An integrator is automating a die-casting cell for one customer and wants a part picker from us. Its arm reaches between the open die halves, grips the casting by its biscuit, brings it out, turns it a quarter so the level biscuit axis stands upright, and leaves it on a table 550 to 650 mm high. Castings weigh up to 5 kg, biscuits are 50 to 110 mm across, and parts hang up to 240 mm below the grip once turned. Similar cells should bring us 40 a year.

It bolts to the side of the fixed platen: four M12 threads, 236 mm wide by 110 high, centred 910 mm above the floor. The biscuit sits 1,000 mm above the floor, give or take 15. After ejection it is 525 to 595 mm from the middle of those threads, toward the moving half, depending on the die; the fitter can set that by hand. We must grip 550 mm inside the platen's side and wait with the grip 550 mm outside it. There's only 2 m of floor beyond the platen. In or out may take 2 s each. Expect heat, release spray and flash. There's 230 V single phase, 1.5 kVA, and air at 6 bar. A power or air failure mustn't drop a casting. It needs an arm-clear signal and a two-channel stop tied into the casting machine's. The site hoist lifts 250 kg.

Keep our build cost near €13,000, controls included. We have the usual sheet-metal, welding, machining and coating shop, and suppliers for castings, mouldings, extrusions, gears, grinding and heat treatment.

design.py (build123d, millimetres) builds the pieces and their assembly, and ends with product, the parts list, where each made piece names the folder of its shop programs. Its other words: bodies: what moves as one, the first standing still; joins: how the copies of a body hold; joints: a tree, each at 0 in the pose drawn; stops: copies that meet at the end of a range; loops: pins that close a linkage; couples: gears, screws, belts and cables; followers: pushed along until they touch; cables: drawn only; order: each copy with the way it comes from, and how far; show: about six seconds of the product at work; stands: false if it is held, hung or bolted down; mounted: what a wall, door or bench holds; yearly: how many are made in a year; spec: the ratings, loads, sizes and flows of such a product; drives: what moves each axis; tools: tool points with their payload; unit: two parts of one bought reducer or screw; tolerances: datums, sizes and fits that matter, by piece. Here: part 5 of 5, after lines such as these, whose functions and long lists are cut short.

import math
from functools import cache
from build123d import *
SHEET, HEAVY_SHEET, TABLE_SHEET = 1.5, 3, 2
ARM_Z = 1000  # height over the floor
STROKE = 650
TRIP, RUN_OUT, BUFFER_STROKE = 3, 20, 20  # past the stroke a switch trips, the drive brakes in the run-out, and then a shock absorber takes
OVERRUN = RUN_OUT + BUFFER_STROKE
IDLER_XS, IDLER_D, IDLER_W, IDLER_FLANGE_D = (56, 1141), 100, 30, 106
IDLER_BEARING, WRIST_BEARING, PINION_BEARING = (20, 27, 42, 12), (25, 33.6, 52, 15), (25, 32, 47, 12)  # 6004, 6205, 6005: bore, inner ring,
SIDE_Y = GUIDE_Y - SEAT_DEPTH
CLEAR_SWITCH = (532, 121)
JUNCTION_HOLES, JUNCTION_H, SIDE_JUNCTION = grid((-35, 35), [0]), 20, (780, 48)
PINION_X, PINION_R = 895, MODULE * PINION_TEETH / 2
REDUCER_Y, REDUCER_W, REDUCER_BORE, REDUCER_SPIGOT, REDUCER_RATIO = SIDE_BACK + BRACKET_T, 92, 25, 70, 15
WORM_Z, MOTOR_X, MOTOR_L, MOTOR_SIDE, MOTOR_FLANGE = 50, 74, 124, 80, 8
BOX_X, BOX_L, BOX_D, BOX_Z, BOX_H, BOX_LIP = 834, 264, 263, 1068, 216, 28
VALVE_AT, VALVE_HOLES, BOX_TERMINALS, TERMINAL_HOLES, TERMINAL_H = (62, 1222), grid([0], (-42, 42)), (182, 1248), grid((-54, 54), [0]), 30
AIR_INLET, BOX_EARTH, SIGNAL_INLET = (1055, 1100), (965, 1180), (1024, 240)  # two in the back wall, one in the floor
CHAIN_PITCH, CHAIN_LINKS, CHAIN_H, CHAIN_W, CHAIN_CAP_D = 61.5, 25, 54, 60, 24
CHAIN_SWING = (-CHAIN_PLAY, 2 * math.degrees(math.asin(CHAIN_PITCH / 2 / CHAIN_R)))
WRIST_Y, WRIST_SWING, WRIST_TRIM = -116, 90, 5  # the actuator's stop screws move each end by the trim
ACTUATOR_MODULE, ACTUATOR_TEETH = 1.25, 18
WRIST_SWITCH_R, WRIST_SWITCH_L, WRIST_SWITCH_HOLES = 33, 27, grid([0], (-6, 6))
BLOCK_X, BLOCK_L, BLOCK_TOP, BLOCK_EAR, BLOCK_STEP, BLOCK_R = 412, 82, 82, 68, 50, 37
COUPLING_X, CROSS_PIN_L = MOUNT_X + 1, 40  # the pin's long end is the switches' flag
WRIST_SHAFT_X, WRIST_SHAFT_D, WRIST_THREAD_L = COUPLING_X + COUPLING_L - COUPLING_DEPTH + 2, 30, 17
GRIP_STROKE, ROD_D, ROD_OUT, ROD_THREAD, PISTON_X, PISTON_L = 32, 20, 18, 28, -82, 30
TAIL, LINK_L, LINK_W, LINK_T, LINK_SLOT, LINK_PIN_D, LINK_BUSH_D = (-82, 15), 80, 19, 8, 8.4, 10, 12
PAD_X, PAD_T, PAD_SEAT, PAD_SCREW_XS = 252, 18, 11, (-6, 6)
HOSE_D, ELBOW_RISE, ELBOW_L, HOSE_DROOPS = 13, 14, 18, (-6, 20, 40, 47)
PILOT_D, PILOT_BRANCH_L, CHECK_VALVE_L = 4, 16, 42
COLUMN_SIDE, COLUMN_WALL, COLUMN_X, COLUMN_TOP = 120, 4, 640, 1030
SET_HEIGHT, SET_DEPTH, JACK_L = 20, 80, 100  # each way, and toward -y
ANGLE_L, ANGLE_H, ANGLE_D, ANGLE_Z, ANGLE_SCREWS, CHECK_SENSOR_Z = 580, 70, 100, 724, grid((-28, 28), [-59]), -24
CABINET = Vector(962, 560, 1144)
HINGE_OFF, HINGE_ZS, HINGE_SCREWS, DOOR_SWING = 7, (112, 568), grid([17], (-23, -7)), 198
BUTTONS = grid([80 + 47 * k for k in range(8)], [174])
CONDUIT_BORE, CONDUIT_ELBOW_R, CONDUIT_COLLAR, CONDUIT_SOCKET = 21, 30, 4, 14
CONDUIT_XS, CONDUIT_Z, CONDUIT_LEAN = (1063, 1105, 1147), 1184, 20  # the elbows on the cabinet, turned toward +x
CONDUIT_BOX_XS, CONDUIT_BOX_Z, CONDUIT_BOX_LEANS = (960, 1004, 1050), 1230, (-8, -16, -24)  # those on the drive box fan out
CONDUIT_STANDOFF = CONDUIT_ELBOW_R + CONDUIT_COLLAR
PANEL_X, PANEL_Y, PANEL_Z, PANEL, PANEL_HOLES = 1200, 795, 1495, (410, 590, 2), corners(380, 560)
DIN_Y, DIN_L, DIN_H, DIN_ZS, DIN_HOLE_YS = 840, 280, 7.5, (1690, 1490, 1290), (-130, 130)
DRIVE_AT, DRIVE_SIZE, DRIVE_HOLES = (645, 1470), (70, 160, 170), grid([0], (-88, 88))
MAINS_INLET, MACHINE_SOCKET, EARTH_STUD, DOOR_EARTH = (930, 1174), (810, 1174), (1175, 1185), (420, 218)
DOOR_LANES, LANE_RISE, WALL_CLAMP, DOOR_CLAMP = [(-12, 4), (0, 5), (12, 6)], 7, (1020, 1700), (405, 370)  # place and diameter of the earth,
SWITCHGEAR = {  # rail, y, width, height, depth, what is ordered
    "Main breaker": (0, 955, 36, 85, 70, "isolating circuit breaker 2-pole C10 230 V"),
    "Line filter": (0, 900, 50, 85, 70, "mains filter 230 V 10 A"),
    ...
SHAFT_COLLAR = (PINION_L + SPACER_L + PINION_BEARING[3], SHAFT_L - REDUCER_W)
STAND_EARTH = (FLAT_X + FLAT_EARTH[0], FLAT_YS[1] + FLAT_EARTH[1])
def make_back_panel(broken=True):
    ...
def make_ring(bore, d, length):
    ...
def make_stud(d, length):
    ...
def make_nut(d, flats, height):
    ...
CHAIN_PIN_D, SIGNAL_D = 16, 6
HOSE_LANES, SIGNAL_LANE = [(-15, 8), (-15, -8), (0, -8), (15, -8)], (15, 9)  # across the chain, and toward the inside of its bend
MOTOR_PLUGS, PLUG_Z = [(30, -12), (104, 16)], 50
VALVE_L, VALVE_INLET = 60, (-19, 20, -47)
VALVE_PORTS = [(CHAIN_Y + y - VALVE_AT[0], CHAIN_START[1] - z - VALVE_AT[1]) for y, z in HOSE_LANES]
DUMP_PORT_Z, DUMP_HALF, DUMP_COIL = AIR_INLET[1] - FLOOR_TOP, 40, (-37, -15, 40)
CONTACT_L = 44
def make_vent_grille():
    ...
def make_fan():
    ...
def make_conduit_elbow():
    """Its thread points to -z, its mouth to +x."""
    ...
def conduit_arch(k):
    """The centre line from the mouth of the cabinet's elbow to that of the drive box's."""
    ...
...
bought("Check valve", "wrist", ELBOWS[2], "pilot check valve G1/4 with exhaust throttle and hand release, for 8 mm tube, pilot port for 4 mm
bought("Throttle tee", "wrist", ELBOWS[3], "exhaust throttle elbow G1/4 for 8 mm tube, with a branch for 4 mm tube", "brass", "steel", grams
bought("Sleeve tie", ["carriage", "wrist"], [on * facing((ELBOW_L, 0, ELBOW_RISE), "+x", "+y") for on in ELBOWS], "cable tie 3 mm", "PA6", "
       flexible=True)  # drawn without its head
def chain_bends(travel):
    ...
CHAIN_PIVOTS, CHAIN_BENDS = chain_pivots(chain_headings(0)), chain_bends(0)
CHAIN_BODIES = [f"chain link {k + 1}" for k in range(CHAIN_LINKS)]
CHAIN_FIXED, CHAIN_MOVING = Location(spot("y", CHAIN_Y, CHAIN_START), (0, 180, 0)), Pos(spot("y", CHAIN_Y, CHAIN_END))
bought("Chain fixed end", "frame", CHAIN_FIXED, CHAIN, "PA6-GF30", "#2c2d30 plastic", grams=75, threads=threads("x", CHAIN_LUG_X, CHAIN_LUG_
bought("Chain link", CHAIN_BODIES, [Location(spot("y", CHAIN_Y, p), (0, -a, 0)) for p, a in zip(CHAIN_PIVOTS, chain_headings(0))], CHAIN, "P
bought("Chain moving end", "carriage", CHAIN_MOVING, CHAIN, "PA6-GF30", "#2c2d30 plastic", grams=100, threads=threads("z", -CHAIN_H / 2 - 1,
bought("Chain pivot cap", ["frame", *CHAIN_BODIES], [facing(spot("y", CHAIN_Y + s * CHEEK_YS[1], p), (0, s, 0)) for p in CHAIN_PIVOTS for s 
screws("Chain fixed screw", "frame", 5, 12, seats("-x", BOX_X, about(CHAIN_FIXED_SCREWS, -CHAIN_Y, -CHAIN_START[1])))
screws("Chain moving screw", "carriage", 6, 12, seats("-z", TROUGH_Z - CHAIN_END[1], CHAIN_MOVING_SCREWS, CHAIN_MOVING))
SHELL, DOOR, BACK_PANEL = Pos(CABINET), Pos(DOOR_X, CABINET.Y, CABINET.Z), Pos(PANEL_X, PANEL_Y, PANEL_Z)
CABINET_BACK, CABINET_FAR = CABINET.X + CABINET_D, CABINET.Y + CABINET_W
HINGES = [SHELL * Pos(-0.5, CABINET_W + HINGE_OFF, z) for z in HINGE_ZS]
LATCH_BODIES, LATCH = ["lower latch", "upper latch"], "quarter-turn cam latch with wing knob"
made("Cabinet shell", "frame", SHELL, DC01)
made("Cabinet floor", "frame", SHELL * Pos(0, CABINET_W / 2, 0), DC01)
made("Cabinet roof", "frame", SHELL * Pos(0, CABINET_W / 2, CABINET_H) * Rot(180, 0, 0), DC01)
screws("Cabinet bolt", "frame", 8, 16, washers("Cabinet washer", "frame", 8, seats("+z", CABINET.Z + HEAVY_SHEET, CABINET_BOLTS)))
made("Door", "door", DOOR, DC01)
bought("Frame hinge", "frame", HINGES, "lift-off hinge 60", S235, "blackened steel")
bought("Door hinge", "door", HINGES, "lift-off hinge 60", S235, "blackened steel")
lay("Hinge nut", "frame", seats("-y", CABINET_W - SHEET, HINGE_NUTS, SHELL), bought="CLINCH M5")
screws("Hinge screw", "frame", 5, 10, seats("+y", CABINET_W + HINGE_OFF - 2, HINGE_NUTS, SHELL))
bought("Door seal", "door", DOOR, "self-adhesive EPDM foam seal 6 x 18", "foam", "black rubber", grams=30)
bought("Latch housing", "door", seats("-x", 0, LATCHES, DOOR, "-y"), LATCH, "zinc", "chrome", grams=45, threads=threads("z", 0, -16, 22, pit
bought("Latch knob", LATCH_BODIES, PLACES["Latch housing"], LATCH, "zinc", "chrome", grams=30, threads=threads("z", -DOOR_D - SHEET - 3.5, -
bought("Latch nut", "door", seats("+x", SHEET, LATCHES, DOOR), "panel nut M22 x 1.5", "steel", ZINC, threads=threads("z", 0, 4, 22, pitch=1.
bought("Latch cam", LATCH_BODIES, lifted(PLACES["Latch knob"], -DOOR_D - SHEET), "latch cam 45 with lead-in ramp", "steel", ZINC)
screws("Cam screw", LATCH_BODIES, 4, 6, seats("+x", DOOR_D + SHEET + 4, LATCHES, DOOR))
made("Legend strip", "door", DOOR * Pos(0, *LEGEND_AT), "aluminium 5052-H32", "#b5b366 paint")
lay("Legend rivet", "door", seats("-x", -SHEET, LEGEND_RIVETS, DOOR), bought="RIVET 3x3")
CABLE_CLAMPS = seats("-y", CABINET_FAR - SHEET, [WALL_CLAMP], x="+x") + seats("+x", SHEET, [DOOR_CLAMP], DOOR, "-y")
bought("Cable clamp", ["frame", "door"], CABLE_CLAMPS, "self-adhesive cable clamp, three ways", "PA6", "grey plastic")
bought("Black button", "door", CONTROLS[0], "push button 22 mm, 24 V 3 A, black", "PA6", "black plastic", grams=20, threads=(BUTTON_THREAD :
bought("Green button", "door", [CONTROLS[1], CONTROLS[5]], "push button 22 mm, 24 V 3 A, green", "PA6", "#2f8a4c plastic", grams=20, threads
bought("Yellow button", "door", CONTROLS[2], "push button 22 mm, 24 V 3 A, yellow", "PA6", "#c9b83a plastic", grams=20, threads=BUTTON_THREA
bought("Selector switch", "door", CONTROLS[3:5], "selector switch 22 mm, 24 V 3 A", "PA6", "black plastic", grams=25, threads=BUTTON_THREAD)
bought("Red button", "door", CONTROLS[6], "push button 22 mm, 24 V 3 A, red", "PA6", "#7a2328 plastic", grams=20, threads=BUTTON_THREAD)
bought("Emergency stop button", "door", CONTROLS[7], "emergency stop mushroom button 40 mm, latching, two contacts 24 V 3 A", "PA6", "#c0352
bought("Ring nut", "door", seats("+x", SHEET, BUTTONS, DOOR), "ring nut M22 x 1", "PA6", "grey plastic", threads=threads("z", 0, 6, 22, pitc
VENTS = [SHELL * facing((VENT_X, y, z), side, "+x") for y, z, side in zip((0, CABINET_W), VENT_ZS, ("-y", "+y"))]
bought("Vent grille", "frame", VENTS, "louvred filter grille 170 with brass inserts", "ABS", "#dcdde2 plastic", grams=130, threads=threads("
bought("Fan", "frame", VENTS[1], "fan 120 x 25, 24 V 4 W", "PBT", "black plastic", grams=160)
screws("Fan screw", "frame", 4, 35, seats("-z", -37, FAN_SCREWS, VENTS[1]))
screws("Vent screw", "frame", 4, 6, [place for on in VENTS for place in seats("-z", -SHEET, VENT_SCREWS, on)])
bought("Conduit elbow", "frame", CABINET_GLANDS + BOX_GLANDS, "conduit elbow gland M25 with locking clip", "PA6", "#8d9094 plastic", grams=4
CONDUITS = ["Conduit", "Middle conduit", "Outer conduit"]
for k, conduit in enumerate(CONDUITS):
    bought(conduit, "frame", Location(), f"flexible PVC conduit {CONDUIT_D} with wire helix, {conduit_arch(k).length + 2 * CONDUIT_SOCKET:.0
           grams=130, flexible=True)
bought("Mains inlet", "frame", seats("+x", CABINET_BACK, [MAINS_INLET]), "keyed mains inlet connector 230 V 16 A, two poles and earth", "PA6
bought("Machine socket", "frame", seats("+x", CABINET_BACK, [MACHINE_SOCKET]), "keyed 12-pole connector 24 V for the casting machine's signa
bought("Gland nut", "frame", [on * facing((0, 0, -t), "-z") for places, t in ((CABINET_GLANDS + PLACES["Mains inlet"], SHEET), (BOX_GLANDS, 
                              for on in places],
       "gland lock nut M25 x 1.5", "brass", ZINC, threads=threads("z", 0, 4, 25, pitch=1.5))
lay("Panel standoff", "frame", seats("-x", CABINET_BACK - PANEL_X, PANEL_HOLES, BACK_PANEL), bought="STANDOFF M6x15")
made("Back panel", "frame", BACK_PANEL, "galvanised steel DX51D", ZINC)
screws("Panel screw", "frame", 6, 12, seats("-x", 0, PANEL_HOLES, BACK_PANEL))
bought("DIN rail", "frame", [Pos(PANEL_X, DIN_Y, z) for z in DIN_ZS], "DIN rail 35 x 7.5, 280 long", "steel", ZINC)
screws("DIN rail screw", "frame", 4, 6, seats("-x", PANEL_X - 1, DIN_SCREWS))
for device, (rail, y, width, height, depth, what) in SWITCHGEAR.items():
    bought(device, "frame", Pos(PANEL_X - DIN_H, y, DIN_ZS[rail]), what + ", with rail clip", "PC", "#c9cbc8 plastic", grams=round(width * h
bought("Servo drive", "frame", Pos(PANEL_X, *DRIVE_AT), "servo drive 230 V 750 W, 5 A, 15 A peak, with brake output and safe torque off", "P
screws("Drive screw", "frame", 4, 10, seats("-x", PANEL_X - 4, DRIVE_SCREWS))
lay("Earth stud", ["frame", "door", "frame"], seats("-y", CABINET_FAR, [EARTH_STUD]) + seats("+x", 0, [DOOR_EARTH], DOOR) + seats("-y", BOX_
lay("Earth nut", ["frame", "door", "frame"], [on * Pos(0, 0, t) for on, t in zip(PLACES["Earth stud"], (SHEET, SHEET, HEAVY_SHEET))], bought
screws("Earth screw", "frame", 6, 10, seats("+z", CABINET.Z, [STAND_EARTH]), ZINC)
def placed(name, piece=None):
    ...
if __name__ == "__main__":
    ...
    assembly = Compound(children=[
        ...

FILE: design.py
        *placed("Vent grille", make_vent_grille()),  # Vent grille
        *placed("Fan", make_fan()),  # Fan
        *placed("Fan screw"),  # Fan screw
        *placed("Vent screw"),  # Vent screw
        *placed("Conduit elbow", make_conduit_elbow()),  # Conduit elbow
        *placed("Conduit", make_conduit(0)),  # Conduit
        *placed("Middle conduit", make_conduit(1)),  # Middle conduit
        *placed("Outer conduit", make_conduit(2)),  # Outer conduit
        *placed("Mains inlet", make_panel_connector(3)),  # Mains inlet
        *placed("Machine socket", make_panel_connector(12)),  # Machine socket
        *placed("Gland nut", make_nut(25, 30, 4)),  # Gland nut
        *placed("Panel standoff", make_ring(6, 8.7, 15)),  # Panel standoff
        *placed("Back panel", make_back_panel()),  # Back panel
        *placed("Panel screw"),  # Panel screw
        *placed("DIN rail", make_din_rail()),  # DIN rail
        *placed("DIN rail screw"),  # DIN rail screw
        *placed("Main breaker", make_switchgear("Main breaker")),  # Main breaker
        *placed("Line filter", make_switchgear("Line filter")),  # Line filter
        *placed("Contactor", make_switchgear("Contactor")),  # Contactor
        *placed("Power supply", make_switchgear("Power supply")),  # Power supply
        *placed("Safety relay", make_switchgear("Safety relay")),  # Safety relay
        *placed("PLC", make_switchgear("PLC")),  # PLC
        *placed("Relay bank", make_switchgear("Relay bank")),  # Relay bank
        *placed("Terminal strip", make_switchgear("Terminal strip")),  # Terminal strip
        *placed("Servo drive", make_servo_drive()),  # Servo drive
        *placed("Drive screw"),  # Drive screw
        *placed("Earth stud", make_stud(6, 16)),  # Earth stud
        *placed("Earth nut", make_nut(6, 10, 5.2)),  # Earth nut
        *placed("Earth screw"),  # Earth screw
    ])

# Order of assembly
def copies(name, *numbers):
    return [f"{name}-{k}" for k in numbers or range(1, len(PLACES[name]) + 1)]


def named(names):
    return [copy for name in ([names] if isinstance(names, str) else names) for copy in (copies(name) if name in PLACES else [name])]


def put(names, side, travel=60):
    return [{"put": named(names), "from": way(side), "travel": travel}]


def fit(name, *numbers, travel=None, back=False):
    """Each copy comes in along its own axis; those that share a way share a step."""
    steps = {}
    for copy in copies(name, *numbers):
        place = PLACES[name][int(copy.rpartition("-")[2]) - 1]
        steps.setdefault(tuple(round(v, 6) for v in point_on(place, 0, 0, -1 if back else 1) - place.position), []).append(copy)
    return [{"put": names, "from": side, "travel": travel or FASTENERS.get(name, [20])[-1] + 5} for side, names in steps.items()]


def singly(name, travel=None):
    return [step for k in range(len(PLACES[name])) for step in fit(name, k + 1, travel=travel)]


def group(name, first, *steps):
    return [{"group": name, "steps": [{"put": named(first)}, *sum(steps, [])]}]


def bearing(name, k):
    return [f"{name} bearing inner ring-{k}", f"{name} bearing outer ring-{k}"]


def jack_steps(screw, nut):
    return group(screw.lower(), screw, put(nut, "-z")) + put(f"@{screw.lower()}", "+z", JACK_L + 5)


def idler_steps(k, side):
    return (group(f"idler {k}", f"Idler-{k}", put(bearing("Idler", 2 * k - 1), "-z"), put(bearing("Idler", 2 * k), "-z"), put(f"Bore circlip-{k}", "-z"),
                  put(f"Idler axle-{k}", "-z", 90), put(f"Circlip-{k}", "+z"), put(f"Axle shim-{k}", "+z"))
            + put(f"@idler {k}", side, 120))


def buffer_steps(k, side):
    return group(f"buffer {k}", f"Buffer block-{k}", put([f"Buffer-{k}", f"Buffer plunger-{k}"], side, 80), fit("Buffer nut", k, travel=45)) + put(f"@buffer {k}", "-y")


def link_steps(k):
    return group(f"link {k}", f"Toggle link-{k}", fit("Link bush", 2 * k - 1, 2 * k)) + put(f"@link {k}", "+x") + fit("Link pin", k)


def spacer_steps(k):
    return group(f"spacer {k}", f"Case spacer-{k}", fit("Spacer dowel", 2 * k - 1, 2 * k)) + put(f"@spacer {k}", "-y")


def finger_steps(k):
    outward = point_on(LEVERS[k - 1], 0, 0, 1) - LEVERS[k - 1].position
    return (group(f"finger {k}", f"Finger lever-{k}", fit("Pivot bush", k, travel=35, back=True), put(f"Finger-{k}", -outward), fit("Finger screw, thread lock", 2 * k - 1, 2 * k),
                  put(f"Jaw pad-{k}", "-y"), fit("Pad screw", 2 * k - 1, 2 * k))
            + put(f"@finger {k}", "+x") + fit("Link pin", k + 2))


def chain_steps():
    steps = []
    for k, (copy, place) in enumerate(zip([*copies("Chain link"), "Chain moving end-1"], [*PLACES["Chain link"], CHAIN_MOVING])):
        steps += put(copy, point_on(place, 1, 0, 0) - place.position, 62) + fit("Chain pivot cap", 2 * k + 1, 2 * k + 2, travel=10)
    return steps


ORDER = sum([
    [{"put": ["Base plate-1"]}], put("Column foot", "+z"), put("Column", "+z"), put("Gusset-1", "-y"), put("Gusset-2", "+y"), put("Rear gusset", "-x"), put("Front gusset", "+x"),
    put("Support tube", "+y"), fit("Tube cap"), put("Stub", "-y"), put("Seat plate", "-y"),
    put("End flange", "+x"), put("Cabinet post", "+z"), put("Cabinet arm", "+z"), put("Cabinet flat", "+z"), put("Long bearer-1", "-y"), put("Cross bearer", "-y"),
    put("Long bearer-2", "-y"), put("Table leg", "-y"), put("Foot plate", "-y", 90), put("Angle seat", "-y"), put("Outrigger", "+z"), fit("Outrigger screw"), *map(jack_steps, copies("Jack screw"), copies("Jack nut")),
    group("table", "Table top", fit("Table stud")), put("@table", "+z", 55), fit("Table washer", travel=50), fit("Table nut", travel=50),
    put("Angle plate", "-y", 110), fit("Angle screw"), fit("Casting sensor", 1),
    group("adapter", "Adapter plate", fit("Slot nut")), put("@adapter", "+x"), fit("Flange washer"), fit("Flange bolt"),
    group("arm", "Beam",
          put("Stop dog", "-z"), fit("Rack dowel"), put("Rack", "+z"), fit("Rack screw", travel=130), put("Clear flag", "+y"), fit("Flag screw, thread lock"),
          fit("Guide rail"), fit("Rail screw"), fit("Rail plug"), idler_steps(1, "-x"), idler_steps(2, "+x"), fit("Axle washer", 1, 3), fit("Axle bolt, thread lock", 1, 3),
          # The clamps close the belt with screws of their own; it is then tensioned, and the sliding axle locked.
          fit("Belt saddle"), [{"put": ["Belt-1"], "in_place": "threaded"}], fit("Belt clamp"), fit("Belt end clamp"), fit("Clamp screw"),
          put("Tension plate", "+x"), fit("Tension screw"), fit("Axle washer", 2, 4), fit("Axle bolt, thread lock", 2, 4), put("Rear cap", "-x"), fit("Cap screw"),
          put(copies("Guide block", 1, 2, 5, 6), "-x", 800), put(copies("Guide block", 3, 4, 7, 8), "+x", 830),
          group("side plate", "Side plate",
                *[buffer_steps(k, side) for k, side in ((1, "-x"), (2, "+x"))], fit("Buffer block screw"),
                fit("Travel switch"), fit("Casting sensor", 2), put("Arm-clear switch", "-y"), fit("Arm-clear screw"),
                put("Air bracket", "+y"), fit("Air bracket bolt"), fit("Dome nut"), fit("Air bracket screw"), fit("Air bracket nut"), put("Air set", "+x"), fit("Air set screw"),
                fit("Top strip"), fit("Strip screw")),
          put("@side plate", "+y", 90), fit("Guide screw", *range(1, 17)), fit("Clamp mounting screw", 1, 2), fit("Sensor junction", 1), fit("Junction screw", 1, 2)),
    put("@arm", "-y", 150), singly("Side plate washer"), singly("Side plate bolt"),
    put(copies("Seat shim")[::2], "-z", 80), put(copies("Seat shim")[1::2], "+z", 80),  # the shims slide over the slack bolts, which are then tightened
    group("drive", ["Reducer housing", "Reducer wheel", "Reducer worm"],
          put(["Servo stator", "Servo rotor"], "+x"), fit("Motor screw"), put("Reducer bracket", "-y"), fit("Reducer screw, thread lock"),
          group("pinion shaft", "Pinion shaft", put(bearing("Pinion", 1), "-y", 70), put("Spacer ring-3", "-y"), put("Drive key", "-z")),
          put("@pinion shaft", "-y", 150), fit("End washer", 2), fit("Shaft end screw, thread lock", 2)),
    put("@drive", "+y", 100), fit("Bracket washer"), fit("Bracket screw"), put("Pinion", "-y"), fit("End washer", 1), fit("Shaft end screw, thread lock", 1),
    group("box floor", "Box floor", fit("Floor nut"), fit("Earth stud", 3, back=True), fit("Earth nut", 3), fit("Grommet", travel=10), fit("Cable gland"), fit("Cable gland nut"),
          fit("Dump valve"), fit("Dump valve screw"), fit("Conduit elbow", 4, 5, 6), fit("Gland nut", 5, 6, 7)),
    put("@box floor", "+y", 140), fit("Floor screw"), group("chain wall", "Box rear wall", fit("Wall nut", *range(1, 7))), put("@chain wall", "+z", 240),
    group("valve wall", "Box front wall", fit("Wall nut", *range(7, 13)), put("Valve island", "-x"), fit("Valve screw"), fit("Box terminals"), fit("Box junction screw")),
    put("@valve wall", "+z", 240), fit("Wall screw"), put("Chain fixed end", "+x", 95), fit("Chain fixed screw", travel=40), chain_steps(),
    group("carriage", "Carriage plate", group("mount", "Actuator plate", fit("Carriage dowel", 1, 2)), put("@mount", "-y"), fit("Actuator plate screw"),
          fit("Sensor junction", 2), fit("Junction screw", 3, 4)),
    put("@carriage", "-y"), fit("Guide screw", *range(17, 33)), fit("Clamp mounting screw", 3, 4),
    put("Chain bracket", "-z", 70), fit("Chain bracket screw, thread lock"), fit("Chain moving screw"),
    put("Wrist switch", "+x", 20), fit("Wrist switch screw"),
    group("wrist", "Bearing block",
          fit("Carriage dowel", 3, 4), put("Wrist circlip-2", "-x"), put(bearing("Wrist", 1), "-x"), put("Wrist circlip-1", "-x"), put("Inner sleeve", "+x", 80), put(bearing("Wrist", 2), "+x"),
          group("shaft", "Wrist shaft", put("Wrist key-1", "+y"), put("Fork arm-1", "+x", 150), put("Spacer ring-1", "+x", 150)),
          put("@shaft", "-x", 130), put("Spacer ring-2", "+x"), put("Wrist key-2", "+y", 20), put("Fork arm-2", "+x"), fit("Wrist washer", travel=25),
          fit("Wrist nut, thread lock"), fit("Fork dowel")),
    put("@wrist", "-y"), fit("Block screw", travel=130), put("Coupling", "-x", 70), fit("Cross pin", travel=CROSS_PIN_L + 5, back=True),
    group("actuator", ["Actuator body", "Actuator pinion", "Actuator piston", "Actuator cap", "Actuator end cover", "Actuator indicator"],
          fit("Actuator cap screw"), fit("Indicator screw"), fit("Throttle elbow", 1, 2)),
    put("@actuator", "-x"), singly("Actuator screw", 70),
    group("gripper", ["Cylinder barrel", "Cylinder rod"],
          put("Case rear plate", "+x", 80), fit("Cylinder screw, thread lock"), put("Rod nut", "+x"), put("Crosshead", "+x"), fit("Crosshead set screw"),
          link_steps(1), link_steps(2), finger_steps(1), finger_steps(2),
          put("Case back plate", "+y"), fit("Pivot pin", travel=60), spacer_steps(1), spacer_steps(2), put("Case front plate", "-y"), fit("Case screw"), fit("Rear plate screw"),
          put("Reed switch", "-y"), fit("Check valve"), fit("Throttle tee")),
    put("Wrist cover", "+z", 90), fit("Cover screw"), put("@gripper", "-y"), fit("Fork screw"), [{"put": copies("Sleeve tie"), "in_place": "tied"}],
    group("cabinet", "Cabinet shell",
          put("Cabinet floor", "-z"), put("Cabinet roof", "+z"), fit("Hinge nut"), fit("Panel standoff", back=True), fit("Earth stud", 1, back=True), fit("Earth nut", 1), fit("Cable clamp", 1)),
    put("@cabinet", "+z"), fit("Cabinet washer"), fit("Cabinet bolt", travel=40), fit("Earth screw", travel=40), fit("Conduit elbow", 1, 2, 3), fit("Gland nut", 1, 2, 3),
    fit("Mains inlet"), fit("Machine socket"), [{"put": ["Gland nut-4", "Gland nut-8"], "path": [[-25, 0, 0], [0, 0, 40], [-250, 0, 0]]}],
    group("panel", "Back panel", put("DIN rail", "-x"), fit("DIN rail screw"), *[put(device, "-y", 300) for device in SWITCHGEAR], put("Servo drive", "-x"), fit("Drive screw")),
    put("@panel", "-x", 260), fit("Panel screw"), put("Vent grille-1", "-y"),
    group("fan", "Vent grille-2", put("Fan", "-y"), fit("Fan screw")), put("@fan", "+y"), fit("Vent screw"),
    group("door", "Door",
          put("Door hinge", "+y"), fit("Earth stud", 2, back=True), fit("Earth nut", 2), put("Door seal", "+x"), put("Legend strip", "-x"), fit("Legend rivet"), fit("Cable clamp", 2),
          put(["Black button", "Green button", "Yellow button", "Red button", "Selector switch", "Emergency stop button"], "-x"), fit("Ring nut", travel=50),
          put(["Latch housing", "Latch knob"], "-x"), fit("Latch nut"), put("Latch cam", "+x"), fit("Cam screw")),
    [{"put": ["@door"], "path": [[0, 14, 0], [-80, 0, 0]]}], put("Frame hinge", "-z", 30), fit("Hinge screw"),
    [{"put": [copy], "in_place": "threaded"} for copy in named(CONDUITS)], put("Box lid", "+z", 230), fit("Lid screw"),
], [])


def joined(kind, *pairs):
    """Joins between the copies of two pieces, shared out in their order."""
    out = []
    for first, second in pairs:
        many, few = named(first), named(second)
        out += [[copy, few[k * len(few) // len(many)], kind] for k, copy in enumerate(many)]
    return out


JOINS = [
    # MAG welds on the stand and the beam, TIG on the cabinet; the table's studs are welded by capacitor discharge, which leaves its top unmarked
    *joined("weld", ("Column foot", "Base plate"), ("Column", "Column foot"), *[(["Gusset", "Rear gusset", "Front gusset"], on) for on in ("Column foot", "Base plate")],
            ("Support tube", "Column"), ("Tube cap", ["Column", "Support tube"]),
            ("Stub", "Support tube"), ("Seat plate", ["Column", "Stub"]), ("End flange", "Support tube"), ("Cabinet post", "Support tube"), ("Cabinet arm", "Cabinet post"),
            ("Cabinet flat", "Cabinet arm"), ("Long bearer-1", "Column"), ("Cross bearer", "Long bearer-1"), ("Cross bearer", "Long bearer-2"), ("Table leg", "Long bearer-2"),
            ("Foot plate", "Table leg"), ("Angle seat", "Column"), ("Stop dog", "Beam"),
            (["Cabinet floor", "Cabinet roof"], "Cabinet shell"), ("Door hinge", "Door"), ("Table stud", "Table top")),
    # The bearings' inner rings are push fits on js6 seats, and a nut or a circlip holds them
    # Dowels and link pins are m6 in H7, a light drive fit; the dowels stop in blind holes, and the case plates keep the link pins in
    *joined("press", (["Panel standoff", "Hinge nut"], "Cabinet shell"), ("Earth stud", ["Cabinet shell", "Door", "Box floor"]),
            ("Floor nut", "Box floor"), ("Wall nut", ["Box rear wall", "Box front wall"]), ("Rack dowel", "Beam"),
            ("Carriage dowel", ["Actuator plate", "Bearing block"]), ("Fork dowel", "Fork arm"), ("Spacer dowel", "Case spacer"),
            *[(copies("Rail plug")[k // 2 * 40 + k % 2:][:40:2], f"Guide rail-{k + 1}") for k in range(4)],
            ("Idler bearing outer ring", "Idler"), ("Idler bearing inner ring", "Idler axle"),
            ("Pinion bearing inner ring", "Pinion shaft"), ("Wrist bearing inner ring", "Wrist shaft"), ("Cross pin", "Coupling"),
            ("Pivot pin", "Case back plate"), ("Pivot bush", "Finger lever"), ("Link bush", "Toggle link"), ("Link pin", ["Crosshead", "Crosshead", "Finger lever"])),
    *joined("clamp", ("Reed switch", "Cylinder barrel"), ("Conduit elbow", 2 * CONDUITS), *[(device, f"DIN rail-{entry[0] + 1}") for device, entry in SWITCHGEAR.items()]),
    *joined("glue", ("Door seal", "Door"), ("Cable clamp", ["Cabinet shell", "Door"])),
]


def joint(name, kind, on, at, axis, limits=None, moves=None, **more):
    return {"name": name, "type": kind, "on": on, "moves": moves or name, "at": at.position, "axis": way(axis), **({"range": limits} if limits else {}), **more}


PISTON_RATIO = math.radians(ACTUATOR_MODULE * ACTUATOR_TEETH / 2)

TRAVEL, SWING = [-OVERRUN, STROKE + OVERRUN], [-WRIST_TRIM, WRIST_SWING + WRIST_TRIM]
JOINTS = [
    joint("beam", "slide", "frame", PLACES["Guide block"][1], "+x", TRAVEL),
    joint("carriage", "slide", "beam", PLACES["Guide block"][5], "+x", TRAVEL),
    joint("wrist", "hinge", "carriage", BLOCK, "+x", SWING),  # a quarter turn between the actuator's stop screws, each of which can be set by the trim
    joint("grip", "slide", "wrist", CYLINDER, "+x", [0, GRIP_STROKE], moves="rod"),
    joint("pinion", "hinge", "frame", REDUCER, "-y"),
    joint("rotor", "hinge", "frame", MOTOR, "+x"),
    *[joint(name, "slide", "frame", at, axis, [0, BUFFER_STROKE]) for name, at, axis in zip(PLUNGERS, PLACES["Buffer"], ("+x", "-x"))],
    *[joint(name, "hinge", "beam", at, "+z") for name, at in zip(IDLER_BODIES, IDLERS)],
    *[joint(name, "slide", "carriage", ACTUATOR_ENDS[0], axis, [end * PISTON_RATIO for end in SWING]) for name, axis in (("upper piston", "+z"), ("lower piston", "-z"))],
    *[joint(name, "hinge", "rod", at, axis) for name, at, axis in zip(LINKS, TOGGLES, ("-y", "+y"))],
    *[joint(name, "hinge", "wrist", at, axis) for name, at, axis in zip(FINGERS, LEVERS, ("+y", "-y"))],
    *[joint(name, "hinge", on, at, "-y", [limit - bend for limit in CHAIN_SWING], limp=True)
      for name, on, at, bend in zip(CHAIN_BODIES, ["frame", *CHAIN_BODIES], PLACES["Chain link"], CHAIN_BENDS)],
    joint("door", "hinge", "frame", HINGES[0], "-z", [0, DOOR_SWING], after=dict.fromkeys(LATCH_BODIES, 90), lifts_off=True),
    *[joint(name, "hinge", "door", at, "+x", [0, 90], holds_by=[f"Latch knob-{k + 1}", f"Latch housing-{k + 1}"]) for k, (name, at) in enumerate(zip(LATCH_BODIES, PLACES["Latch knob"]))],
]


# Cables and hoses
def route(body, radius, *turns):
    """Points and directions along straight runs with rounded corners."""
    points = [Vector(p) for p in turns]
    ways = [(b - a).normalized() for a, b in zip(points, points[1:])]
    through = [[body, points[0], ways[0]]]
    for corner, before, after in zip(points[1:], ways, ways[1:]):
        back = radius * math.tan(math.radians(before.get_angle(after)) / 2)
        through += [[body, corner - before * back, before], [body, corner + after * back, after]]
    return [*through, [body, points[-1], ways[-1]]]


def cable(d, colour, *turns, body="frame"):
    return {"d": d, "finish": f"{colour} rubber", "through": route(body, 3.3 * d, *turns)}


def across(run, body, count):
    """The same cable with its last points on another body."""
    return {**run, "through": run["through"][:-count] + [[body, *point[1:]] for point in run["through"][-count:]]}


def through_chain(lane):
    places = [("frame", CHAIN_FIXED, -20), *[(body, on, CHAIN_PITCH / 2) for body, on in zip(CHAIN_BODIES, PLACES["Chain link"])]]
    return [[body, point_on(on, x, *lane), point_on(on, 1, 0, 0) - on.position] for body, on, x in places]


def hose(k, body, lead, *turns):
    """From its valve through the chain to its throttle elbow."""
    # A semi-rigid PA12 tube 8 x 6 in a heat sleeve, which is drawn over its whole length
    elbow, end = ELBOWS[k], point_on(CHAIN_MOVING, 35, *HOSE_LANES[k])
    free = route("carriage", 3.3 * HOSE_D, end, (turns[0][0], end.Y, turns[0][2]), *turns, point_on(elbow, lead, 0, ELBOW_RISE), point_on(elbow, ELBOW_L, 0, ELBOW_RISE))
    start = ["frame", point_on(VALVES, -VALVE_L, *VALVE_PORTS[k]), way("-x")]
    return across({"d": HOSE_D, "finish": "#c4503e rubber", "through": [start, *through_chain(HOSE_LANES[k]), *free]}, body, 1)


def terminal(device, side, y=0, depth=30):
    """A terminal on the upper (1) or lower (-1) face of a device in the cabinet."""
    middle, height = PLACES[device][0].position, DRIVE_SIZE[1] if device == "Servo drive" else SWITCHGEAR[device][3]
    return Vector(PANEL_X - DIN_H - depth, middle.Y + y, middle.Z + side * height / 2)


def jumper(d, colour, start, level, end):
    return cable(d, colour, start, (start.X, start.Y, level), (end.X, end.Y, level), end)


def trunk(k, d, colour, start, end, slant=0):
    """From a terminal in the cabinet through a conduit into the drive box, where it turns toward its end slant before it is abreast of it."""
    arch, x, box_x, steps = conduit_arch(k), CONDUIT_XS[k], CONDUIT_BOX_XS[k], 12
    first = route("frame", CONDUIT_ELBOW_R, start, (x, start.Y, CONDUIT_Z), (x, CABINET.Y - CONDUIT_STANDOFF, CONDUIT_Z), arch @ 0)
    loop = [["frame", arch @ (n / steps), arch % (n / steps)] for n in range(1, steps)]
    last = route("frame", CONDUIT_ELBOW_R, arch @ 1, (box_x, BOX_D + CONDUIT_STANDOFF, CONDUIT_BOX_Z), (box_x, end.Y + slant, CONDUIT_BOX_Z), end)
    return {"d": d, "finish": f"{colour} rubber", "through": first + loop + last}


def socket(junction, u, v, out=0):
    return point_on(JUNCTIONS[junction], u, v, JUNCTION_H + out)


def plugged(junction, u, v, out=20):
    return socket(junction, u, v, out), socket(junction, u, v)


def contact(k, y=0, z=0, out=0):
    return point_on(DOOR, CONTACT_L - SHEET + out, BUTTONS[k][0] + y, BUTTONS[k][1] + z)


def box_terminal(u, v, out):
    return point_on(TERMINALS, u, v, TERMINAL_H), point_on(TERMINALS, u, v, TERMINAL_H + out)


def reed_lead(k, v):
    start = PLACES["Reed switch"][k].position
    return across(cable(3, "black", start, *[start + step for step in ((0, -11, 0), (0, -11, 21), (0, 79, 21), (0, 79, -46))], *plugged(1, -24, v, 15), body="wrist"), "carriage", 3)


def door_lead(lane, colour, start, level, *turns):
    """Up the cabinet's wall and down through its clamp; a loop hangs beside the hinge and rises through the clamp on the door."""
    u, d = DOOR_LANES[lane]
    wall, door = [point_on(clamp, u, 0, LANE_RISE) for clamp in CABLE_CLAMPS]
    riser, top, foot, over = Vector(wall.X + 70 - 2 * u, wall.Y, level), wall.Z + 50 - u, door.Z - 95 - u, door.Z + 35
    fixed = route("frame", 3.3 * d, start, (start.X, start.Y, level), riser, (riser.X, wall.Y, top), (wall.X, wall.Y, top), wall)
    loop = route("door", 3.3 * d, wall, (wall.X - 15, wall.Y - 25, foot), (door.X, door.Y, foot), (door.X, door.Y, over), (turns[0].X, turns[0].Y, over), *turns)
    return {"d": d, "finish": f"{colour} rubber", "through": fixed + loop[1:]}


def button_lead(k):
    """A core of the door's cable, which fans out at the last button."""
    out = 38 - 2.4 * k
    return cable(2, "white", contact(6, 0, 5), contact(6, 0, 5, out), contact(k, 0, 5, out), contact(k, 0, 5), body="door")


def fan_lead(colour, y, v):
    start, end = terminal("Terminal strip", -1, y, 42), point_on(VENTS[1], 57, v, -37)
    return cable(2, colour, start, (start.X, start.Y, 1247), (end.X, 975, end.Z - 17), end)


POWER_PLUG, ENCODER_PLUG = [point_on(MOTOR, x - 12, y, PLUG_Z) for x, y in MOTOR_PLUGS]
EARTH, DOOR_STUD, BOX_STUD = [point_on(place, 0, 0, 16) for place in PLACES["Earth stud"]]
# Rails: 230 V 6.5 A from the mains inlet through terminals, breaker and filter; the contactor feeds the servo drive (5 A, 15 A peak, 1.5 mm2).
#        24 V 5 A from the power supply for PLC, safety relay, fan and sensors (0.3 A); through the safety relay for the valves (0.3 A) and the brake (0.4 A).
#        On the terminal strip one 1 A fuse feeds the sensors, and another the buttons, the fan and the machine's signals.
#        Air at 6 bar from the air set through the dump valve to the valve island.
# Servo motor and its brake: servo drive, orange cable in conduit 1. Encoder: servo drive, black screened cable in conduit 2.
# Grey 25-core cable in conduit 3, from the cabinet's terminals to those in the drive box: 11 inputs, 5 coils, the coils' return, and the sensors' 24 V and 0 V.
# Valve island: four PLC outputs through the relay bank, 5-core lead from the box terminals. Dump valve: safety relay, 2-core lead from the box terminals.
# Home, overtravel, arm-clear, pressure and two casting sensors: junction on the side plate, a core each in its master cable, PLC inputs; overtravel also to the drive's limit inputs.
# Wrist and reed switches: junction on the carriage, a core each in its master cable through the chain, PLC inputs.
# Buttons: 24 V looped from one to the next, and a core from each to its PLC input; the yellow one also resets the safety relay. Fan: power supply.
# Stop button, in series with the casting machine's stop and gate circuit: both channels of the safety relay. At once it drops the valves and the dump valve and has the drive brake;
#        after 0.2 s it opens both safe-torque-off channels, the brake's 24 V and the contactor, whose mirror contact lies in the reset loop.
# Casting machine: die open, ejectors, arm clear and its stop circuit, through the 12-pole socket to the terminals.
# Earth: from the earth terminals to the studs on shell and door and to the screw in the stand; by the motor cable's earth core to the stud in the drive box.
# The cores that run side by side between two devices are one cable here
CABLES = [
    hose(0, "carriage", 190, (128, -52, 892), (-28, -52, 922)),
    hose(1, "carriage", 118, (146, -50, 874), (38, -54, 874)),
    hose(2, "wrist", 150, (252, -2, 876), (252, -85, 845)),
    hose(3, "wrist", 315, (345, 5, 874), (345, -90, 835)),
    # PTFE pilot tube from the opening line to the check valve
    {"d": PILOT_D, "finish": "#d8d6d2 rubber", "through": route("wrist", 25, point_on(ELBOWS[2], -CHECK_VALVE_L, 0, ELBOW_RISE), point_on(ELBOWS[2], -74, 0, ELBOW_RISE),
                                                              point_on(ELBOWS[3], 0, -PILOT_BRANCH_L, ELBOW_RISE))},
    cable(14, "#d8d6d2", point_on(AIR_SET, 20, 52, -8), (425, 292, 1118), (860, 292, 1105), (980, 325, 1105), (AIR_INLET[0], 325, AIR_INLET[1]), point_on(DUMP, 0, DUMP_HALF, DUMP_PORT_Z)),
    cable(10, "#d8d6d2", point_on(DUMP, 0, -DUMP_HALF, DUMP_PORT_Z), point_on(DUMP, 0, -DUMP_HALF - 12, DUMP_PORT_Z), point_on(VALVES, *VALVE_INLET[:2], -122), point_on(VALVES, *VALVE_INLET)),
    # Drive box and side plate
    trunk(0, 9, "#e07a1f", terminal("Servo drive", -1, 5, 129.5), POWER_PLUG),
    trunk(1, 9, "black", terminal("Servo drive", -1, 20, 87.5), ENCODER_PLUG),
    trunk(2, 10, "grey", terminal("Terminal strip", -1, -90, 34.5), box_terminal(22.5, 9, 0)[0], 14),
    cable(5, "black", *box_terminal(-45, -9, 45), point_on(VALVES, -75, 30, 26), point_on(VALVES, -52, 30, 26)),
    cable(4, "black", *(lead := box_terminal(-45, 9, 47)), (lead[1].X, lead[1].Y, (end := point_on(DUMP, *DUMP_COIL)).Z), end),
    cable(6, "black", *box_terminal(0, -9, 41), (*SIGNAL_INLET, 1257), (*SIGNAL_INLET, 1005), (800, 225, 1000),
          point_on(JUNCTIONS[0], 16, 53, 8), point_on(JUNCTIONS[0], 16, 15, 8)),
    *[cable(3, "black", point_on(place, 0, 0, 22), (turn := point_on(place, 0, 0, JUNCTION_H + out)), (turn.X, turn.Y, 1020), *plugged(0, u, v, out))
      for place, (u, v, out) in zip(PLACES["Travel switch"], ((24, -7, 26), (24, 7, 16), (-8, 7, 16)))],
    cable(3, "black", (CLEAR_SWITCH[0], SIDE_Y, ARM_Z + CLEAR_SWITCH[1] - 5), (CLEAR_SWITCH[0], 169, ARM_Z + CLEAR_SWITCH[1] - 5), *plugged(0, -24, -7)),
    cable(3, "black", point_on(AIR_SET, 40, 24, 0), (520, 212, 1126), (620, 212, 1075), *plugged(0, -8, -7, 45)),
    cable(4, "black", point_on(PLACES["Casting sensor"][0], 0, 0, -18), (COLUMN_X, 132, ANGLE_Z + CHECK_SENSOR_Z), (COLUMN_X, 132, 638), (712, 132, 638), (712, 206, 660),
          (712, 206, 1030), *plugged(0, -24, 7, 36)),
    cable(4, "black", *[point_on(PLACES["Casting sensor"][1], 0, 0, z) for z in (-18, -78)], *plugged(0, 8, 7, 46)),
    # Carriage
    {"d": SIGNAL_D, "finish": "black rubber", "through": [*route("frame", 22, *box_terminal(-22.5, 9, 85), point_on(CHAIN_FIXED, -140, *SIGNAL_LANE), point_on(CHAIN_FIXED, -70, *SIGNAL_LANE)),
                                                   *through_chain(SIGNAL_LANE),
                                                   *route("carriage", 20, point_on(CHAIN_MOVING, 35, *SIGNAL_LANE), point_on(CHAIN_MOVING, 254, *SIGNAL_LANE), (256, -48, 897), point_on(JUNCTIONS[1], -40, 9, 5))]},
    cable(3, "black", point_on(PLACES["Wrist switch"][0], WRIST_SWITCH_L, 0, 0), *plugged(1, 8, 7), body="carriage"),
    cable(3, "black", point_on(PLACES["Wrist switch"][1], WRIST_SWITCH_L, 0, 0), point_on(PLACES["Wrist switch"][1], 58, 0, 0), *plugged(1, 24, 7), body="carriage"),
    reed_lead(0, 7),
    reed_lead(1, -7),
    # Cabinet: mains and earth
    cable(8, "black", (CABINET_BACK - 14, *MAINS_INLET), (terminal("Terminal strip", -1).X, *MAINS_INLET), terminal("Terminal strip", -1, 80)),
    cable(6, "black", (start := terminal("Terminal strip", 1, 95)), (start.X, start.Y, 1370), (start.X, 992, 1390), (start.X, 992, 1590), (start.X, 955, 1615), terminal("Main breaker", -1)),
    jumper(6, "black", terminal("Main breaker", 1, -8), 1765, terminal("Line filter", 1)),
    jumper(6, "black", terminal("Line filter", -1), 1620, terminal("Contactor", -1, 10)),
    jumper(6, "black", terminal("Contactor", 1, 0, 55), 1785, terminal("Servo drive", 1, 10, 110)),
    jumper(5, "black", terminal("Main breaker", 1, 8, 15), 1775, terminal("Power supply", 1, 0, 15)),
    cable(4, "#9ab52a", (start := terminal("Terminal strip", -1, 102, PANEL_X - DIN_H - EARTH.X)), (start.X, start.Y, EARTH.Z), EARTH),
    door_lead(0, "#9ab52a", terminal("Terminal strip", 1, 75, 42), 1380, DOOR_STUD + (40, 0, 0), DOOR_STUD),
    cable(4, "#9ab52a", (start := terminal("Terminal strip", -1, 92, 42)), (start.X, start.Y, 1215), (*STAND_EARTH, 1190), point_on(PLACES["Earth screw"][0], 0, 0, 6)),
    cable(3, "#9ab52a", (start := point_on(MOTOR, 35, MOTOR_SIDE / 2, 15)), start + (0, 12, 0), BOX_STUD - (0, 14, 0), BOX_STUD),
    # Cabinet: 24 V and signals
    cable(8, "grey", (CABINET_BACK - 14, *MACHINE_SOCKET), (terminal("Terminal strip", -1).X, *MACHINE_SOCKET), terminal("Terminal strip", -1, -40)),
    jumper(4, "#2a4fb0", terminal("Power supply", -1, 10), 1580, terminal("PLC", 1, -30)),
    jumper(4, "#2a4fb0", terminal("Power supply", -1, 10, 85), 1570, terminal("Safety relay", 1, 0, 85)),
    jumper(4, "#2a4fb0", terminal("Safety relay", 1, 0, 55), 1595, terminal("Contactor", -1, -10, 55)),
    jumper(5, "#c9b83a", terminal("Safety relay", 1, -12, 72), 1610, terminal("Servo drive", 1, 25, 72)),  # quick stop, both safe-torque-off channels and the brake's 24 V
    jumper(4, "#2a4fb0", terminal("Safety relay", 1, -12, 15), 1565, terminal("PLC", 1, 40, 15)),
    cable(6, "#c9b83a", terminal("Safety relay", -1, -15, 15), terminal("Terminal strip", 1, 90, 15)),  # the machine's stop circuit, reset and dump valve
    cable(4, "#2a4fb0", (start := terminal("Power supply", -1, -20, 8)), (start.X, start.Y, 1590), (start.X, 715, 1560), (start.X, 715, 1400), (start.X, 744, 1360),
          terminal("Terminal strip", 1, -106, 8)),
    cable(4, "grey", (start := terminal("Terminal strip", 1, -80, 40)), (start.X, start.Y, 1350), ((end := terminal("Servo drive", -1, 25, 40)).X, end.Y, 1350), end),  # limit inputs
    jumper(5, "grey", terminal("PLC", 1, -50, 50), 1570, terminal("Servo drive", 1, 25, 50)),
    jumper(4, "#2a4fb0", terminal("PLC", -1, -50), 1420, terminal("Relay bank", -1, 10)),
    jumper(4, "#2a4fb0", terminal("Safety relay", -1, 0, 50), 1405, terminal("Relay bank", -1, 10, 50)),
    cable(5, "#2a4fb0", terminal("Relay bank", -1, 0, 15), terminal("Terminal strip", 1, -100, 15)),
    cable(8, "#2a4fb0", terminal("PLC", -1), terminal("Terminal strip", 1, 10)),
    fan_lead("red", 60, 40),
    fan_lead("black", 50, 34),
    door_lead(2, "grey", terminal("Terminal strip", 1, 40, 40), 1392, contact(6, 0, 5, 50), contact(6, 0, 5)),
    door_lead(1, "#c9b83a", terminal("Safety relay", -1, 0, 85), 1405, contact(7, out=35), contact(7)),
    *[button_lead(k) for k in range(6)],
    *[cable(3, "#2a4fb0", contact(k, 5, -4), contact(k, 5, -4, 14), contact(k + 1, -5, -4, 14), contact(k + 1, -5, -4), body="door") for k in range(6)],
]


def stroke(start, end, seconds, steps=40):
    """The beam's run, eased at both ends, with the cable chain rolling along."""
    moves = []
    for k in range(1, steps + 1):
        travel = start + (end - start) * k / steps
        chain = {name: round(now - drawn, 3) for name, now, drawn in list(zip(CHAIN_BODIES, chain_bends(travel), CHAIN_BENDS))[1:-1]}
        share = (math.acos(1 - 2 * k / steps) - math.acos(1 - 2 * (k - 1) / steps)) / math.pi
        moves.append({"move": {"beam": travel, **chain}, "seconds": round(seconds * share, 3), "steady": True})
    return moves


product = {
    "name": "Telescopic part picker robot for a die-casting machine",
    "yearly": 40,
    "pieces": PIECES,
    "bodies": BODIES,
    "joins": JOINS,
    "joints": JOINTS,
    "stops": [{"joint": "beam", "at": TRAVEL[0], "between": ["Stop dog-2", "Buffer-2"]}, {"joint": "beam", "at": TRAVEL[1], "between": ["Stop dog-1", "Buffer-1"]}],
    "followers": [{"joint": name, "between": [f"Buffer plunger-{k + 1}", f"Stop dog-{k + 1}"], "toward": -1} for k, name in enumerate(PLUNGERS)],
    "loops": [*[{"between": [link, finger], "at": point_on(on, LINK_L, 0, 0), "axis": [0, 1, 0]} for link, finger, on in zip(LINKS, FINGERS, TOGGLES)],
              {"between": [CHAIN_BODIES[-1], "carriage"], "at": CHAIN_MOVING.position, "axis": [0, 1, 0]}],
    "couples": [
        {"follows": "pinion", "drive": "beam", "ratio": math.degrees(1 / PINION_R), "between": ["Pinion-1", "Rack-1"]},
        {"follows": "rotor", "drive": "pinion", "ratio": REDUCER_RATIO, "between": ["Reducer worm-1", "Reducer wheel-1"], "unit": True},
        # The hidden run of the belt is tied to the side plate, so the beam's travel turns the idlers and draws the carriage along the beam as far again.
        {"follows": "front idler", "drive": "beam", "ratio": math.degrees(2 / IDLER_D), "between": ["Idler-2", "Belt clamp-1"], "belt": "Belt-1"},
        {"follows": "rear idler", "drive": "front idler", "between": ["Idler-1", "Idler-2"], "belt": "Belt-1"},
        {"follows": "carriage", "drive": "front idler", "ratio": math.radians(IDLER_D / 2), "between": ["Belt end clamp-1", "Idler-2"], "belt": "Belt-1"},
        *[{"follows": name, "drive": "wrist", "ratio": PISTON_RATIO, "between": [f"Actuator piston-{k + 1}", "Actuator pinion-1"]} for k, name in enumerate(("upper piston", "lower piston"))],
    ],
    "drives": [
        {"joint": "beam", "by": ["Servo stator-1", "Servo rotor-1"], "rated": 970, "peak": 2400, "speed": 628, "brake": True},  # 2.39 N m x 15 x 0.82 on a radius of 30
        {"joint": "wrist", "by": ["Actuator body-1", "Actuator pinion-1"], "rated": 35, "peak": 38, "speed": 120},  # at 6 bar and at 6.5
        {"joint": "grip", "by": ["Cylinder barrel-1", "Cylinder rod-1"], "rated": 1680, "peak": 1870, "speed": 50},  # at 6 bar it opens with 1680 N and closes with 1870
    ],
    "tools": [{"on": "Jaw pad-2", "at": point_on(PLACES["Jaw pad"][1], 0, -PAD_T / 2, -12), "payload_kg": 5}],
    "cables": CABLES,
    "order": ORDER,
    "show": [*stroke(0, STROKE, 1.7), {"move": {"grip": 24}, "seconds": 0.5}, *stroke(STROKE, 0, 1.7),
             {"move": {"wrist": WRIST_SWING}, "seconds": 0.9}, {"move": {"grip": 0}, "seconds": 0.5}, {"move": {"wrist": 0}, "seconds": 0.9}],
    "stands": False,
    "mounted": ["Base plate-1", "Foot plate-1", "Foot plate-2"],  # anchored to the floor; the adapter plate is also bolted to the fixed platen
    "tolerances": {
        "Wrist shaft": {"features": [{"at": [0, WRIST_BEARING[0] / 2, BLOCK_X - WRIST_SHAFT_X], "size": "js6"}]},
        "Pinion shaft": {"features": [{"at": [0, PINION_BEARING[0] / 2, SHAFT_COLLAR[0] - 6], "size": "js6"}]},
        "Idler axle": {"features": [{"at": [0, IDLER_BEARING[0] / 2, 0], "size": "js6"}]},
        # A fitter reams these pin holes through both pieces; the programs cut them to size in each piece alone
        "together": [["Beam", "Rack"], ["Carriage plate", "Bearing block"], ["Carriage plate", "Actuator plate"], ["Coupling", "Wrist shaft"], ["Case back plate", "Case spacer"]],
    },
    "spec": {
        "grams": 234000,
        "volts": 230, "watts": 1500,
        "flows": [{"of": "air", "bar": 6, "in": point_on(ELBOWS[k], ELBOW_L - 2, 0, ELBOW_RISE), "out": room, "bore": 3}
                  for k, room in ((0, point_on(MOUNT, -22, -12, 15)), (3, point_on(CYLINDER, -50, -20, 0)))],
    },
}
